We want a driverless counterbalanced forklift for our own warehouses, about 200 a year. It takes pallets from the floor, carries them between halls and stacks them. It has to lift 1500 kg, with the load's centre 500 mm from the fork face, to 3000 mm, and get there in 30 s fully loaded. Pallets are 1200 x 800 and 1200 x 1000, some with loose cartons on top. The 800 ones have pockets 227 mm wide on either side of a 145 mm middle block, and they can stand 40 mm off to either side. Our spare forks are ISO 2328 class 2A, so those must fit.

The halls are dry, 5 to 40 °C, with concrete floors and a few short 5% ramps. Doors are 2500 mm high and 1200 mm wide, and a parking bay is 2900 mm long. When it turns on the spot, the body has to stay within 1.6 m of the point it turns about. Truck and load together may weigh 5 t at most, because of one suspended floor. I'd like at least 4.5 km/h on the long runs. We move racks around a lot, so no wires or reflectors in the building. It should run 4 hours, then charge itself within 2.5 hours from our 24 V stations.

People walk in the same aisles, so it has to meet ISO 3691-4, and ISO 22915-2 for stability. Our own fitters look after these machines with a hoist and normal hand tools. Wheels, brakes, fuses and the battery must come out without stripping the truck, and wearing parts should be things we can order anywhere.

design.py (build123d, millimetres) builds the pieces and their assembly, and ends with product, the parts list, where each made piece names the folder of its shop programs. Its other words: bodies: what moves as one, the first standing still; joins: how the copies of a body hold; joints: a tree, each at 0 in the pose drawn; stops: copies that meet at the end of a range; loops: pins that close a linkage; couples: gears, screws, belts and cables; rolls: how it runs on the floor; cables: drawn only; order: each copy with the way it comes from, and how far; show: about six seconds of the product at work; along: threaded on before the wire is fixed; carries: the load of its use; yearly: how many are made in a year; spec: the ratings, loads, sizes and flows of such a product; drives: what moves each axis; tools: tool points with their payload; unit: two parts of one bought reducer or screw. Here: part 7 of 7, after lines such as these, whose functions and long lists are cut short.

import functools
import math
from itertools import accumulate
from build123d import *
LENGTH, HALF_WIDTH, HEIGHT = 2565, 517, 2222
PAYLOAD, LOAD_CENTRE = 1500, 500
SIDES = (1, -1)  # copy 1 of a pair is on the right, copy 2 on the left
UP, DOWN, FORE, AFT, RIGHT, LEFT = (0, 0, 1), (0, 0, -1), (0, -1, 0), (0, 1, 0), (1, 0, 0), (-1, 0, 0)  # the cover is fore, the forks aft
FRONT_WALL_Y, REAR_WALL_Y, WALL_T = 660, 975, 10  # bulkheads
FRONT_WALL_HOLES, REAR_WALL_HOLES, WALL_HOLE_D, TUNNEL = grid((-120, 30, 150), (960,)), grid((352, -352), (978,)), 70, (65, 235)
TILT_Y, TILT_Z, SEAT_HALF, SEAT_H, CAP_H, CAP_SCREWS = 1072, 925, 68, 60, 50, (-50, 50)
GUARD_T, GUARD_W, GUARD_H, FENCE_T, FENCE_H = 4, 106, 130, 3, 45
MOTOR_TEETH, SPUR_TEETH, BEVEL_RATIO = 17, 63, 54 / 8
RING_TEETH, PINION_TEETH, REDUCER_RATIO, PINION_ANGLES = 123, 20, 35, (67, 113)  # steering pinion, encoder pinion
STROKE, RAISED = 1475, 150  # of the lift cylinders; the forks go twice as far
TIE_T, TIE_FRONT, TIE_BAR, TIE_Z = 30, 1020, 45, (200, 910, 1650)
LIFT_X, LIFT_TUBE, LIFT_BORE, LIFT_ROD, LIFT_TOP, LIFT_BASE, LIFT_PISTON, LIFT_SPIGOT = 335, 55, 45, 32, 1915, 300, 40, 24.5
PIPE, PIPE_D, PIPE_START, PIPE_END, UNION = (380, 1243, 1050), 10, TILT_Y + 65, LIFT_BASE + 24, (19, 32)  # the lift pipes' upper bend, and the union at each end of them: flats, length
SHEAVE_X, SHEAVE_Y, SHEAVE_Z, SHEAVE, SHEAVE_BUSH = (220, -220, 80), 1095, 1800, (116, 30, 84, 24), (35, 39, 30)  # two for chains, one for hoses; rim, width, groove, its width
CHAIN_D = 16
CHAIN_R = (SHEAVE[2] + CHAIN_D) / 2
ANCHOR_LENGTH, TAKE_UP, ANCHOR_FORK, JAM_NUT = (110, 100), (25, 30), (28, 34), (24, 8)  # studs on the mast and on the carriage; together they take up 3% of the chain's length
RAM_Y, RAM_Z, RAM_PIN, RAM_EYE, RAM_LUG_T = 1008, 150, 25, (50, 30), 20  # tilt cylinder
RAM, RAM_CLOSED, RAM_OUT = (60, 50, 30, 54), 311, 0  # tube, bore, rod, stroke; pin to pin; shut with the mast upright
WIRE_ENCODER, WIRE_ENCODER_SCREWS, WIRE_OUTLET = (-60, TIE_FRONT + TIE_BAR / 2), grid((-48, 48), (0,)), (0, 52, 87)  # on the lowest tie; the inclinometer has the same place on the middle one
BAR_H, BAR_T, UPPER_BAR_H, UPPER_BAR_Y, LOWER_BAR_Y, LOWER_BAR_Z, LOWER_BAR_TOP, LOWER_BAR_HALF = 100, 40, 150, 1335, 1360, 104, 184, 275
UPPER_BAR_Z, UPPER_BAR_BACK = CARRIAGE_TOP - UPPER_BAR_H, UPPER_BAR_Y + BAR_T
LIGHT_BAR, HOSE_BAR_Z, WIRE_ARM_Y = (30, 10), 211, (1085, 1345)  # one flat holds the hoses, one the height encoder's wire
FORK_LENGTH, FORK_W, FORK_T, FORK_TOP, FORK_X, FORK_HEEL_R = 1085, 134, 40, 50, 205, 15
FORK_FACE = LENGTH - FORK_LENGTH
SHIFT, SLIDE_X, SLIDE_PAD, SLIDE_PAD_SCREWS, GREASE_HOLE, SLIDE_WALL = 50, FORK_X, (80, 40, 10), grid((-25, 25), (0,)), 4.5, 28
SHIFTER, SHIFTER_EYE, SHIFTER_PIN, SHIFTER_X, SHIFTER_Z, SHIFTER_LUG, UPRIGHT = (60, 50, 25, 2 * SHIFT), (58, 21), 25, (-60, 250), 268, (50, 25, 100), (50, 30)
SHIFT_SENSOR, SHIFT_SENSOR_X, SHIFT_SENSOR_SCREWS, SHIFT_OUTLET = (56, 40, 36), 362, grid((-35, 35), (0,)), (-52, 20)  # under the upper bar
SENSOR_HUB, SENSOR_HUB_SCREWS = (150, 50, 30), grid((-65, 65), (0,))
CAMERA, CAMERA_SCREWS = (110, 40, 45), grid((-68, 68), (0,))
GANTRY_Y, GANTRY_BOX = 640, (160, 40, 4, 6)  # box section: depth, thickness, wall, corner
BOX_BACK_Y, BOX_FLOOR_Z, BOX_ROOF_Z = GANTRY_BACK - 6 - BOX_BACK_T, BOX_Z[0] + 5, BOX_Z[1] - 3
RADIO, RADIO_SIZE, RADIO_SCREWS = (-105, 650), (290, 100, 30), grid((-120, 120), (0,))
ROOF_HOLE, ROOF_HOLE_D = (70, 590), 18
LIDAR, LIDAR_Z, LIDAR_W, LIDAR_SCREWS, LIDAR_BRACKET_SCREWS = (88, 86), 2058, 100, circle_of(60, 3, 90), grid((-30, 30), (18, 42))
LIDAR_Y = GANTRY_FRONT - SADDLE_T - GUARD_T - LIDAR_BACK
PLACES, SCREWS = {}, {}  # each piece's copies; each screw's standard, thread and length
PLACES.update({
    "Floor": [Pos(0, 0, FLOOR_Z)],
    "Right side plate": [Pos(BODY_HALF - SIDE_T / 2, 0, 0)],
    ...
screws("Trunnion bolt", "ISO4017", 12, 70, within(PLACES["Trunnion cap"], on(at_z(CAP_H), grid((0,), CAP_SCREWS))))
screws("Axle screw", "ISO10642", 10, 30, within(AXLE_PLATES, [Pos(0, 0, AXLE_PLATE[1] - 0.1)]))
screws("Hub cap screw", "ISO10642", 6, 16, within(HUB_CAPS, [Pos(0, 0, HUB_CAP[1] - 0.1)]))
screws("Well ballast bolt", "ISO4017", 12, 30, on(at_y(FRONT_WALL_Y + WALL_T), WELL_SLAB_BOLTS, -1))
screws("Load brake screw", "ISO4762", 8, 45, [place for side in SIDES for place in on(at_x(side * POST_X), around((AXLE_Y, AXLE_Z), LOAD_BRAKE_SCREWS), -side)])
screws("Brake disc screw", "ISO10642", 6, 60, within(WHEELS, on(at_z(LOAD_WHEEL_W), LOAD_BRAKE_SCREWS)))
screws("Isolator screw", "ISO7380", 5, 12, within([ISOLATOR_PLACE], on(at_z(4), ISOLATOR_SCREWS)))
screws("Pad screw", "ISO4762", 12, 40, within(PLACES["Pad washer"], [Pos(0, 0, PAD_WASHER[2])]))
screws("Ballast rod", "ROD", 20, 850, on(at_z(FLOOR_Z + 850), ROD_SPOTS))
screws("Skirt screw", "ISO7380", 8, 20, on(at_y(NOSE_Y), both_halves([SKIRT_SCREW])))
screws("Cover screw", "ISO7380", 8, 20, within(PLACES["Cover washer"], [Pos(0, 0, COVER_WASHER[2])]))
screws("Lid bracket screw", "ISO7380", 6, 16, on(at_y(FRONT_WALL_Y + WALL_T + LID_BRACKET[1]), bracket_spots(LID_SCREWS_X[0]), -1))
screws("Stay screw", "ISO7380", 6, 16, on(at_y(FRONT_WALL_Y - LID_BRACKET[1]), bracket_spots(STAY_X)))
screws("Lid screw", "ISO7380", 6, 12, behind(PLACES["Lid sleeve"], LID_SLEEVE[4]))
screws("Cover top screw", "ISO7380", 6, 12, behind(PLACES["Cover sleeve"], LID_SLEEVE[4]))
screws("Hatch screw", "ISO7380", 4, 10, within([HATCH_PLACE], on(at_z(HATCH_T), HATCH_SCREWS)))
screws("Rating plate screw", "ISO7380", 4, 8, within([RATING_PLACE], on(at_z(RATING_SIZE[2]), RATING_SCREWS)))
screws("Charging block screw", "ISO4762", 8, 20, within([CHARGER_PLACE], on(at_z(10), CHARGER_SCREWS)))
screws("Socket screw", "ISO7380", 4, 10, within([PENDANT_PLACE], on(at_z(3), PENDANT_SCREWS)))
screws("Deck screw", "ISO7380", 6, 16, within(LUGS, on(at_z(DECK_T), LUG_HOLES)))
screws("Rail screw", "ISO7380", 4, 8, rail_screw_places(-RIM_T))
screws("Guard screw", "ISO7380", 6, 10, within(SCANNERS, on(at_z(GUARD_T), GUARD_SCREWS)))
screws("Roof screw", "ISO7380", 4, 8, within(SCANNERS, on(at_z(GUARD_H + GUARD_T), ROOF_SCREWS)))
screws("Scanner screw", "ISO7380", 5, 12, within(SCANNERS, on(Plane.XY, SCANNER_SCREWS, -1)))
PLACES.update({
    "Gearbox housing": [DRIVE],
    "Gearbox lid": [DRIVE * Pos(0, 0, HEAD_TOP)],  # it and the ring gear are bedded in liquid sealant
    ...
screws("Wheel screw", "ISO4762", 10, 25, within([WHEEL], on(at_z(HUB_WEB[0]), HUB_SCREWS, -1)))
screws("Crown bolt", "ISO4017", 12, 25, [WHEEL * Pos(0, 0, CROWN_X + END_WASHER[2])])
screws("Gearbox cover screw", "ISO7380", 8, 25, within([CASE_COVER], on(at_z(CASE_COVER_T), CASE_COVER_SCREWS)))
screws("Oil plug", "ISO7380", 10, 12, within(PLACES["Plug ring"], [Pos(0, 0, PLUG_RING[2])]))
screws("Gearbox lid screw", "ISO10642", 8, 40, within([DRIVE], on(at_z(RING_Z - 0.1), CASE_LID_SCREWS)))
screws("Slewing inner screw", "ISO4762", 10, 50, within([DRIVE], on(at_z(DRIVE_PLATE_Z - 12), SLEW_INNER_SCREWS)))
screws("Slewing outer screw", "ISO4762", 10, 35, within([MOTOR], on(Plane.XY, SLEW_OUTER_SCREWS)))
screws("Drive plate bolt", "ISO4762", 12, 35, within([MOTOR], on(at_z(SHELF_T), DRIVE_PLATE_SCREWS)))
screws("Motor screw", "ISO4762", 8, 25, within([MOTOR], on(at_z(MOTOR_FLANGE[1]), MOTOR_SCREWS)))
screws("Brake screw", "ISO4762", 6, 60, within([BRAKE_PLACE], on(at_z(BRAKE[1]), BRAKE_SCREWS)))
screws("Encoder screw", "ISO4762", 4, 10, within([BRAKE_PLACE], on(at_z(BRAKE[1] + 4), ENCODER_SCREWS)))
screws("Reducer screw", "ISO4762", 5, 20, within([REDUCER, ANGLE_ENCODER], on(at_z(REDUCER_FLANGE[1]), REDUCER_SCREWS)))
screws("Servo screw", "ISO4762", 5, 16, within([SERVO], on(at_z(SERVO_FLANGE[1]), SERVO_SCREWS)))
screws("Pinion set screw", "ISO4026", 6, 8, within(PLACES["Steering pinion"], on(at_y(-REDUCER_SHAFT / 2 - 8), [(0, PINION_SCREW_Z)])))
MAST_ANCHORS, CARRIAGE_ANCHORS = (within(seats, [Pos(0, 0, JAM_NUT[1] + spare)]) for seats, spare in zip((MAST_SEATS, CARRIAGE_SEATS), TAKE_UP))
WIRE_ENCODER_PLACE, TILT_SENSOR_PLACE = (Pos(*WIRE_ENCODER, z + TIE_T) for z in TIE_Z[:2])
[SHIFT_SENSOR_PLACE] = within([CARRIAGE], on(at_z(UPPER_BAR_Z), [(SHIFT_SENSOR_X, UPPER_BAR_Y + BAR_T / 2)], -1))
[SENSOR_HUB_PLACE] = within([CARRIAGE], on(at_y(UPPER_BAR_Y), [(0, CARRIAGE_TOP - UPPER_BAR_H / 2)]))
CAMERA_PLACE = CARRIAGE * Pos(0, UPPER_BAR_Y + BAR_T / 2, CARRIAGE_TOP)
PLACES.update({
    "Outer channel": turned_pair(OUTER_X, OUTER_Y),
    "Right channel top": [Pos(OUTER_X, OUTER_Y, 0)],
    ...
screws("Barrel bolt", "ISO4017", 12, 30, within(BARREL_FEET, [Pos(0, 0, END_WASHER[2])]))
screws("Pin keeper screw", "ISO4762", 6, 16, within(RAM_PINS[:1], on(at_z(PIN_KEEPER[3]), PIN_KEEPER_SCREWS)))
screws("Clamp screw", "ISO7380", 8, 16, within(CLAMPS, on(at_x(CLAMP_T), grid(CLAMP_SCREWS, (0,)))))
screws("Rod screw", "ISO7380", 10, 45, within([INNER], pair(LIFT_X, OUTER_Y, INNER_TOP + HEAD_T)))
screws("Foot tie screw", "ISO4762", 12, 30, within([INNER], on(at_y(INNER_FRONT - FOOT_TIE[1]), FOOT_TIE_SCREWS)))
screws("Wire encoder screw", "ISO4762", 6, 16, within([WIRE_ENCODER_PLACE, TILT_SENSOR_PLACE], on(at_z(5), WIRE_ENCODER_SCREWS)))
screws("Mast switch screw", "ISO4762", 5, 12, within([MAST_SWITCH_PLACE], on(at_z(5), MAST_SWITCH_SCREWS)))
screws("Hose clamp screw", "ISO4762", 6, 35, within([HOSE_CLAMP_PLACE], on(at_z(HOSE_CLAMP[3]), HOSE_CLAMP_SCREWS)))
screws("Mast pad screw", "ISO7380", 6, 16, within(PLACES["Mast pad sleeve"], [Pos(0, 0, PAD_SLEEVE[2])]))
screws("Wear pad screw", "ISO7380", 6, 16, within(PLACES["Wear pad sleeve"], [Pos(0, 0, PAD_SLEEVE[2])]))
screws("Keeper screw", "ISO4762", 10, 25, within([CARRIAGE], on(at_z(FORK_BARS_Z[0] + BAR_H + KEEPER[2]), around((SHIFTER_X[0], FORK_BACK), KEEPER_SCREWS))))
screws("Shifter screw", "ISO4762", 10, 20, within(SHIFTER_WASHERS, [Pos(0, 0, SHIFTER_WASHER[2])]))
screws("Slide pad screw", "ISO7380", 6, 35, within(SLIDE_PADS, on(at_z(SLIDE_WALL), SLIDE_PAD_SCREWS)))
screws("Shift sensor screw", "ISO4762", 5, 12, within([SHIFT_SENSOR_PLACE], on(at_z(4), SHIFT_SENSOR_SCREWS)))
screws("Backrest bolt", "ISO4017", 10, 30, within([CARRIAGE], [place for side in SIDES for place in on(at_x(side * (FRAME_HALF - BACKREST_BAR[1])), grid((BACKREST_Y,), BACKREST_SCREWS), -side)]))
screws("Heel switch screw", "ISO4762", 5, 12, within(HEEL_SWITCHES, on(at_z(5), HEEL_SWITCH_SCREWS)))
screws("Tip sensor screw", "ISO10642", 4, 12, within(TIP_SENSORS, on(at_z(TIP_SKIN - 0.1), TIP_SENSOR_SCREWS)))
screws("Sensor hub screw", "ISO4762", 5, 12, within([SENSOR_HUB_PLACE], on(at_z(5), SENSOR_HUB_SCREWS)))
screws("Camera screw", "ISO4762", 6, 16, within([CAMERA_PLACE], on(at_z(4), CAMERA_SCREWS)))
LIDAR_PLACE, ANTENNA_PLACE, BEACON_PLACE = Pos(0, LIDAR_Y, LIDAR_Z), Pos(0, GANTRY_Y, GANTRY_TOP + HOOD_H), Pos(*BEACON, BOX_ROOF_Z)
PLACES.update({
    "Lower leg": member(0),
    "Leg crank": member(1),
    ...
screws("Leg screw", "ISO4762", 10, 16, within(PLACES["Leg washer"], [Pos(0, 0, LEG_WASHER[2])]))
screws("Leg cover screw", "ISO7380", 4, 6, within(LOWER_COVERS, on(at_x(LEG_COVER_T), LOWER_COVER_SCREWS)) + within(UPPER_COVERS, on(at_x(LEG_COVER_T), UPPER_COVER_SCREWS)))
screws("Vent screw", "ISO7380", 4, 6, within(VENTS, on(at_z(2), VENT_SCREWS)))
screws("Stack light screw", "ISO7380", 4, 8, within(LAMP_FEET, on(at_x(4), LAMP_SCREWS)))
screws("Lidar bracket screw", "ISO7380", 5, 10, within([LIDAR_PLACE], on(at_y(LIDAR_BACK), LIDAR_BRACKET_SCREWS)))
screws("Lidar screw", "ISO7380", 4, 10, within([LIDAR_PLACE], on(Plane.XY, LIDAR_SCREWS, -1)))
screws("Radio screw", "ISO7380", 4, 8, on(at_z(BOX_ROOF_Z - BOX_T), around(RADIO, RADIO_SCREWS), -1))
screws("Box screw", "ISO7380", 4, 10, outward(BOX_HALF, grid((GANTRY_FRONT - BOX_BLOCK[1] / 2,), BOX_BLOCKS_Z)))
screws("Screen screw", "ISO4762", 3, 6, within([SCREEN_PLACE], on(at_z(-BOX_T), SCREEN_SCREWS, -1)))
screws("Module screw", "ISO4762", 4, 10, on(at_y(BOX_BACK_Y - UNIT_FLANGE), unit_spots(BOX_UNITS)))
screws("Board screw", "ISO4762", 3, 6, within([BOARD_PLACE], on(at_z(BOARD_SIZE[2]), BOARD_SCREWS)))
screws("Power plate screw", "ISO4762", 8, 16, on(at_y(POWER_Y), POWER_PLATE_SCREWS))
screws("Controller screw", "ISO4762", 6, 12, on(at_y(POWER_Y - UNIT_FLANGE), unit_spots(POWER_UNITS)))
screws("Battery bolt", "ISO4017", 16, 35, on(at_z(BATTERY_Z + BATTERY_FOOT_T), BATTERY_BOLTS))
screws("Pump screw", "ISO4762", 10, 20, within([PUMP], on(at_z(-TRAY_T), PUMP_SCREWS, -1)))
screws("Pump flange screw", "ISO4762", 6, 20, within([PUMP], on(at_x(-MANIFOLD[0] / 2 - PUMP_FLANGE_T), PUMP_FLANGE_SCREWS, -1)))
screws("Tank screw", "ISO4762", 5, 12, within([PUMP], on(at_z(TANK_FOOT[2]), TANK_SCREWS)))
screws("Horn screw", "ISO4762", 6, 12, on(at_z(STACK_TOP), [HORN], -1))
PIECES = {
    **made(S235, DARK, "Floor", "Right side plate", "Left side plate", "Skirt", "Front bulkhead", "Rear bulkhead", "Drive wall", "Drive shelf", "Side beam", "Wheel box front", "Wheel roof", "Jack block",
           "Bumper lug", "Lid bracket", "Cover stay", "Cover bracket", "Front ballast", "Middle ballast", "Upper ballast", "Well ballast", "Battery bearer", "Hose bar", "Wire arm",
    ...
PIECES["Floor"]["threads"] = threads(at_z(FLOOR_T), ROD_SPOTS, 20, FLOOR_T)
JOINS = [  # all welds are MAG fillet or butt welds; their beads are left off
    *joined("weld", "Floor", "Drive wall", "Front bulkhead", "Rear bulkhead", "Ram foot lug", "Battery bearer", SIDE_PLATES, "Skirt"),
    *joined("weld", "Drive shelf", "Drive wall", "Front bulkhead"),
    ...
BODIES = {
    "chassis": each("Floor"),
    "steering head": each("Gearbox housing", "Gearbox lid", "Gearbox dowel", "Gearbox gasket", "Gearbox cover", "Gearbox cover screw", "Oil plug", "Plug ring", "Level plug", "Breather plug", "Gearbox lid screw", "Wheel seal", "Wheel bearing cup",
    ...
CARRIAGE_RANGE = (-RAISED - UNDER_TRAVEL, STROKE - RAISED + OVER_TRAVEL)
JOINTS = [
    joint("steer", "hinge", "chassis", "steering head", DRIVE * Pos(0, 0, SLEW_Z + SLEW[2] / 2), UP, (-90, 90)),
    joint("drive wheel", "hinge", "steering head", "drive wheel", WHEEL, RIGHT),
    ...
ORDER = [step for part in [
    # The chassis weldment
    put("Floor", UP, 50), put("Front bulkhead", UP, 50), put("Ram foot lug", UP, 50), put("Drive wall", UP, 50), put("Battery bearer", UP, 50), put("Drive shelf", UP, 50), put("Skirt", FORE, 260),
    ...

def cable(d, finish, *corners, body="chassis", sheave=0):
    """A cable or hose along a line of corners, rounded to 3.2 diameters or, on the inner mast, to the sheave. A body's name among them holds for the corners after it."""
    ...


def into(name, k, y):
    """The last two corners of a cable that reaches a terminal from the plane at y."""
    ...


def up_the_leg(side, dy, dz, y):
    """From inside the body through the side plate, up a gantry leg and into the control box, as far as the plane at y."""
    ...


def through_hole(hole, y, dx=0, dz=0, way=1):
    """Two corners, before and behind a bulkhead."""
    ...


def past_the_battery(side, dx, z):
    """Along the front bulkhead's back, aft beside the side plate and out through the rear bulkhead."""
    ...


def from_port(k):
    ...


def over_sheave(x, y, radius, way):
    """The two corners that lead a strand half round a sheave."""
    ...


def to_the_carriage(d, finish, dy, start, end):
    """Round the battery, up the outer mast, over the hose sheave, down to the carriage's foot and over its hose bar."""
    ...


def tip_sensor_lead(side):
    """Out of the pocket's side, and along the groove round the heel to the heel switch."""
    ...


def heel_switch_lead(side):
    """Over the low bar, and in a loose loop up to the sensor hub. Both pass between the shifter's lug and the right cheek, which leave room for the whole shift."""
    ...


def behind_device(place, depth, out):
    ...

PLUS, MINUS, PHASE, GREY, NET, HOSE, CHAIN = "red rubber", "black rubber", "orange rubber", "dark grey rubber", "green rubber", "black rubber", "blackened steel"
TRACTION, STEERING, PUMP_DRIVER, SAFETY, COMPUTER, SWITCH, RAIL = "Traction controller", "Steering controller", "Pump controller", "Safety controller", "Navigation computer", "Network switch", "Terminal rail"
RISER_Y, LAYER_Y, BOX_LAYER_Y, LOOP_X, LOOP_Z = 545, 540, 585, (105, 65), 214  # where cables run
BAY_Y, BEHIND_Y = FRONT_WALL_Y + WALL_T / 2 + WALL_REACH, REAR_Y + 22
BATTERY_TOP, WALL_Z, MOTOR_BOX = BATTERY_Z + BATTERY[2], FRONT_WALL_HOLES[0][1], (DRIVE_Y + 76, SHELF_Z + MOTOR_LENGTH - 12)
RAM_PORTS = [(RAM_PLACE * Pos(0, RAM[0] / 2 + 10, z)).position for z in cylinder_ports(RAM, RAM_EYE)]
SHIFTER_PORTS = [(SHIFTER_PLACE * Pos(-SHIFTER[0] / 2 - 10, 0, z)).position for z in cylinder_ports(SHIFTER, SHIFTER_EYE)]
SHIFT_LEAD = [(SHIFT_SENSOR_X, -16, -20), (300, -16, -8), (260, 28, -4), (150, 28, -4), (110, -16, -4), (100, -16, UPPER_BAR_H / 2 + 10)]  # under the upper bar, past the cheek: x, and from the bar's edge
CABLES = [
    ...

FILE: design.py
    cable(6, NET, (*RADIO, BOX_ROOF_Z), (*RADIO, BOX_ROOF_Z - 35), (RADIO[0] + 60, BOX_LAYER_Y, BOX_ROOF_Z - 35), *into(SWITCH, 7, BOX_LAYER_Y)),
    cable(4, GREY, (RADIO[0] - 5.5, RADIO[1], BOX_ROOF_Z), (RADIO[0] - 5.5, RADIO[1], BOX_ROOF_Z - 30), (RADIO[0] - 40, BOX_LAYER_Y + 15, BOX_ROOF_Z - 30), *into(RAIL, 2, BOX_LAYER_Y + 15)),
    cable(4, GREY, *[(x - 4.5, y, z) for x, y, z in ((-1.5, LIDAR_Y, LIDAR_Z + GUARD_T), (-1.5, LIDAR_Y, LIDAR_Z - 45), (*ROOF_HOLE, BOX_ROOF_Z + 55), (*ROOF_HOLE, BOX_ROOF_Z - 30))],
          (-40, BOX_LAYER_Y + 10, BOX_ROOF_Z - 50), *into(RAIL, 3, BOX_LAYER_Y + 10)),
    cable(7, NET, (0, LIDAR_Y, LIDAR_Z + GUARD_T), (0, LIDAR_Y, LIDAR_Z - 45), (*ROOF_HOLE, BOX_ROOF_Z + 55), (*ROOF_HOLE, BOX_ROOF_Z - 40), *into(SWITCH, 8, BOX_LAYER_Y + 10)),
    cable(4, MINUS, *behind_device(ANTENNA_PLACE, 18, 150), (0, GANTRY_Y, BOX_ROOF_Z + RADIO_SIZE[2])),
    # Mast: chains, hoses and the carriage's lead
    *[cable(CHAIN_D, CHAIN, (x + side * CHAIN_R, SHEAVE_Y, MAST_ANCHORS[0].position.Z + ANCHOR_FORK[1]), "inner mast", *over_sheave(x, SHEAVE_Y, CHAIN_R, side), "carriage", (x - side * CHAIN_R, SHEAVE_Y, CARRIAGE_ANCHORS[0].position.Z + ANCHOR_FORK[1]),
            body="outer mast", sheave=CHAIN_R - 0.2) for x, side in zip(SHEAVE_X, SIDES)],
    *[cable(10, HOSE, *from_port(k), *through_hole(FRONT_WALL_HOLES[1], FRONT_WALL_Y, side * 18, 12), (side * 115, BAY_Y, 998), *past_the_battery(side, 10, 998),
            "outer mast", (side * PIPE[0], TILT_Y - 10, PIPE[2]), (side * PIPE[0], PIPE_START, PIPE[2])) for k, side in zip((3, 1), SIDES)],
    *[cable(PIPE_D, "zinc steel", *[(side * x, y, z) for x, y, z in run], body="outer mast") for side in SIDES
      for run in ([(PIPE[0], PIPE_START, PIPE[2]), PIPE, (*PIPE[:2], PIPE_END)], [(*PIPE[:2], PIPE_END), (*PIPE[:2], LIFT_BASE - 14), (LIFT_X + 12, PIPE[1], LIFT_BASE - 14)])],
    *[cable(8, HOSE, *from_port(k), (x, FRONT_WALL_Y - 60, WALL_Z - 14), (x, FRONT_WALL_Y + 32, WALL_Z - 14), (dx, FRONT_WALL_Y + 22, port.Z + 30), "tilt barrel", port + Vector(0, 0, 30), port)
      for k, x, dx, port in zip((0, 2), (18, 42), (0, 14), RAM_PORTS)],
    *[to_the_carriage(8, HOSE, dy, from_port(k), [(port.X, port.Y - 55, port.Z), port]) for k, dy, port in zip((4, 5), (-8, 0), SHIFTER_PORTS)],
    to_the_carriage(7, NET, 8, [*into(SWITCH, 2, BOX_LAYER_Y + 20)[::-1], *up_the_leg(1, 4, 5, BOX_LAYER_Y + 20)[::-1], (200, FRONT_WALL_Y - 110, WALL_Z + 5)],
                    [(SENSOR_HUB_PLACE * Pos(0, 0, SENSOR_HUB[2] + 50)).position, (SENSOR_HUB_PLACE * Pos(0, 0, SENSOR_HUB[2])).position]),
    cable(6, NET, (SENSOR_HUB_PLACE * Pos(0, SENSOR_HUB[1] / 2, 22)).position, (CAMERA_PLACE * Pos(0, -BAR_T / 2 - 22, 40)).position, (CAMERA_PLACE * Pos(0, -CAMERA[1] / 2, 40)).position, body="carriage"),
    *[lead(side) for lead in (tip_sensor_lead, heel_switch_lead) for side in SIDES],
    cable(4, GREY, (SHIFT_SENSOR_PLACE * Pos(0, SHIFT_SENSOR[1] / 2, 20)).position, *[(x, UPPER_BAR_Y + dy, UPPER_BAR_Z + dz + 2 * RAISED) for x, dy, dz in SHIFT_LEAD],
          (SENSOR_HUB_PLACE * Pos(SENSOR_HUB[0] / 2 - 18, 10, 16)).position, body="carriage"),
    cable(6, GREY, (TILT_SENSOR_PLACE * Pos(-35, 8, 24)).position, (TILT_SENSOR_PLACE * Pos(-120, 8, 24)).position, "chassis", (-260, BEHIND_Y, 985), *past_the_battery(-1, -8, 985)[::-1],
          *through_hole(FRONT_WALL_HOLES[0], FRONT_WALL_Y, 12, 18, -1), (-108, RISER_Y + 15, WALL_Z + 18), *into(PUMP_DRIVER, 6, RISER_Y + 15), body="outer mast"),
    cable(6, GREY, (WIRE_ENCODER_PLACE * Pos(-38, 0, 44)).position, (WIRE_ENCODER_PLACE * Pos(-110, 0, 44)).position, (WIRE_ENCODER[0] - 110, TIE_FRONT - 8, 400), (WIRE_ENCODER[0] - 110, TIE_FRONT - 8, TIE_Z[1] + TIE_T + 24),
          (TILT_SENSOR_PLACE * Pos(-35, -8, 24)).position, body="outer mast"),

    # The draw wires: fork height, taken on the carriage itself, and side shift
    cable(1, "steel", (WIRE_ENCODER_PLACE * Pos(*WIRE_OUTLET)).position, "carriage", (PLACES["Wire arm"][0] * Pos(0, WIRE_ENCODER[1] + WIRE_OUTLET[1], -LIGHT_BAR[1])).position, body="outer mast"),
    cable(1, "steel", (SHIFT_SENSOR_PLACE * Pos(-7, *SHIFT_OUTLET)).position, "forks", (SHIFT_SENSOR_PLACE * Pos(SHIFTER_X[1] + UPRIGHT[0] / 2 - SHIFT_SENSOR_X, *SHIFT_OUTLET)).position, body="carriage"),
]

product = {
    "name": "Autonomous counterbalanced forklift, 1500 kg",
    "yearly": 200,
    "pieces": PIECES,
    "bodies": BODIES,
    "joins": JOINS,
    "joints": JOINTS,
    "stops": [
        *[{"joint": name, "at": at, "between": between} for name, ends, between in (("tilt ram", (-RAM_OUT, RAM[3] - RAM_OUT), ["Tilt rod-1", "Tilt barrel-1"]), ("side shift", (-SHIFT, SHIFT), ["Shifter rod-1", "Shifter barrel-1"]),
                                                                                    ("lift", (-RAISED, STROKE - RAISED), ["Lift rod-1", "Lift barrel-1"])) for at in ends],
        {"joint": "carriage", "at": CARRIAGE_RANGE[0], "between": ["Anchor arm-1", "Foot tie-1"]},
        {"joint": "carriage", "at": CARRIAGE_RANGE[1], "between": ["Anchor arm-1", "Sheave hanger-1"]},
    ],
    "loops": [{"between": ["tilt rod", "outer mast"], "at": [0, RAM_Y, RAM_Z], "axis": RIGHT}],
    "couples": [
        {"follows": "bevel shaft", "drive": "drive wheel", "ratio": -BEVEL_RATIO, "between": ["Bevel pinion-1", "Crown wheel-1"], "unit": True},
        {"follows": "traction rotor", "drive": "bevel shaft", "ratio": -SPUR_TEETH / MOTOR_TEETH, "between": ["Motor pinion-1", "Spur wheel-1"]},
        {"follows": "steering pinion", "drive": "steer", "ratio": -RING_TEETH / PINION_TEETH, "between": ["Steering pinion-1", "Ring gear-1"]},
        {"follows": "encoder pinion", "drive": "steer", "ratio": -RING_TEETH / PINION_TEETH, "between": ["Steering pinion-2", "Ring gear-1"]},
        {"follows": "steering rotor", "drive": "steering pinion", "ratio": REDUCER_RATIO, "between": ["Reducer input-1", "Reducer output-1"], "unit": True},
        {"follows": "carriage", "drive": "lift", "ratio": 1, "between": ["Carriage chain anchor-1", "Sheave-1"], "cable": True},
    ],
    "drives": [
        {"joint": "steer", "by": ["Steering stator-1", "Steering rotor-1"], "rated": 230, "peak": 370, "speed": 84},  # 1.27 N m x 215.25 x 0.85; the reducer limits the peak
        {"joint": "drive wheel", "by": ["Traction stator-1", "Traction rotor-1"], "rated": 186, "peak": 558, "speed": 688, "brake": True, "with": "steer"},  # 8 N m x 25 x 0.93; 5.4 km/h. The 5% grade, 350 N m laden, is short-time duty
        {"joint": "lift", "by": ["Lift barrel-1", "Lift rod-1"], "rated": 43500, "peak": 46000, "speed": 55, "brake": True},  # both cylinders together, 45 mm bores at the cut-out and at the relief; the rated load takes 42 kN with friction; the brake is a seat valve
        {"joint": "tilt ram", "by": ["Tilt barrel-1", "Tilt rod-1"], "rated": 31000, "peak": 35000, "speed": 27, "brake": True},  # on the piston's side, which bears the load; the brake is a counterbalance valve
        {"joint": "side shift", "by": ["Shifter barrel-1", "Shifter rod-1"], "rated": 23500, "peak": 26500, "speed": 50, "brake": True},  # on the rod's side; the brake is a shut valve
    ],
    "tools": [{"on": "Fork-1", "at": [0, FORK_FACE + LOAD_CENTRE, FORK_TOP + 2 * RAISED], "payload_kg": PAYLOAD}],
    "rolls": {"along": AFT, "wheels": [["drive wheel", "Drive tyre-1"], ["right load wheel", "Load tyre-1"], ["left load wheel", "Load tyre-2"]], "driven_by": "drive wheel"},  # all three wheels are braked
    "carries": [{"on": ["Fork-1", "Fork-2"], "newtons": round(PAYLOAD * 9.81)}],
    "cables": CABLES,
    "order": ORDER,
    "show": [
        {"move": {"lift": -RAISED + 20, "side shift": 40}, "seconds": 0.8},
        {"move": {"drive wheel": -300}, "seconds": 1.2},
        {"move": {"lift": 0, "tilt ram": 45, "side shift": 0}, "seconds": 0.8},
        {"move": {"lift": STROKE - RAISED - 25}, "seconds": 1.8},
        {"move": {"lift": 0, "tilt ram": 0, "drive wheel": 0}, "seconds": 1.6},
        {"move": {"steer": 90}, "seconds": 0.6},
        {"move": {"steer": 0}, "seconds": 0.6},
    ],
    "spec": {
        "size": [2 * HALF_WIDTH, LENGTH, HEIGHT],
        "grams": 2550000,
        "volts": 24,
        "watts": 6400,
    },
}
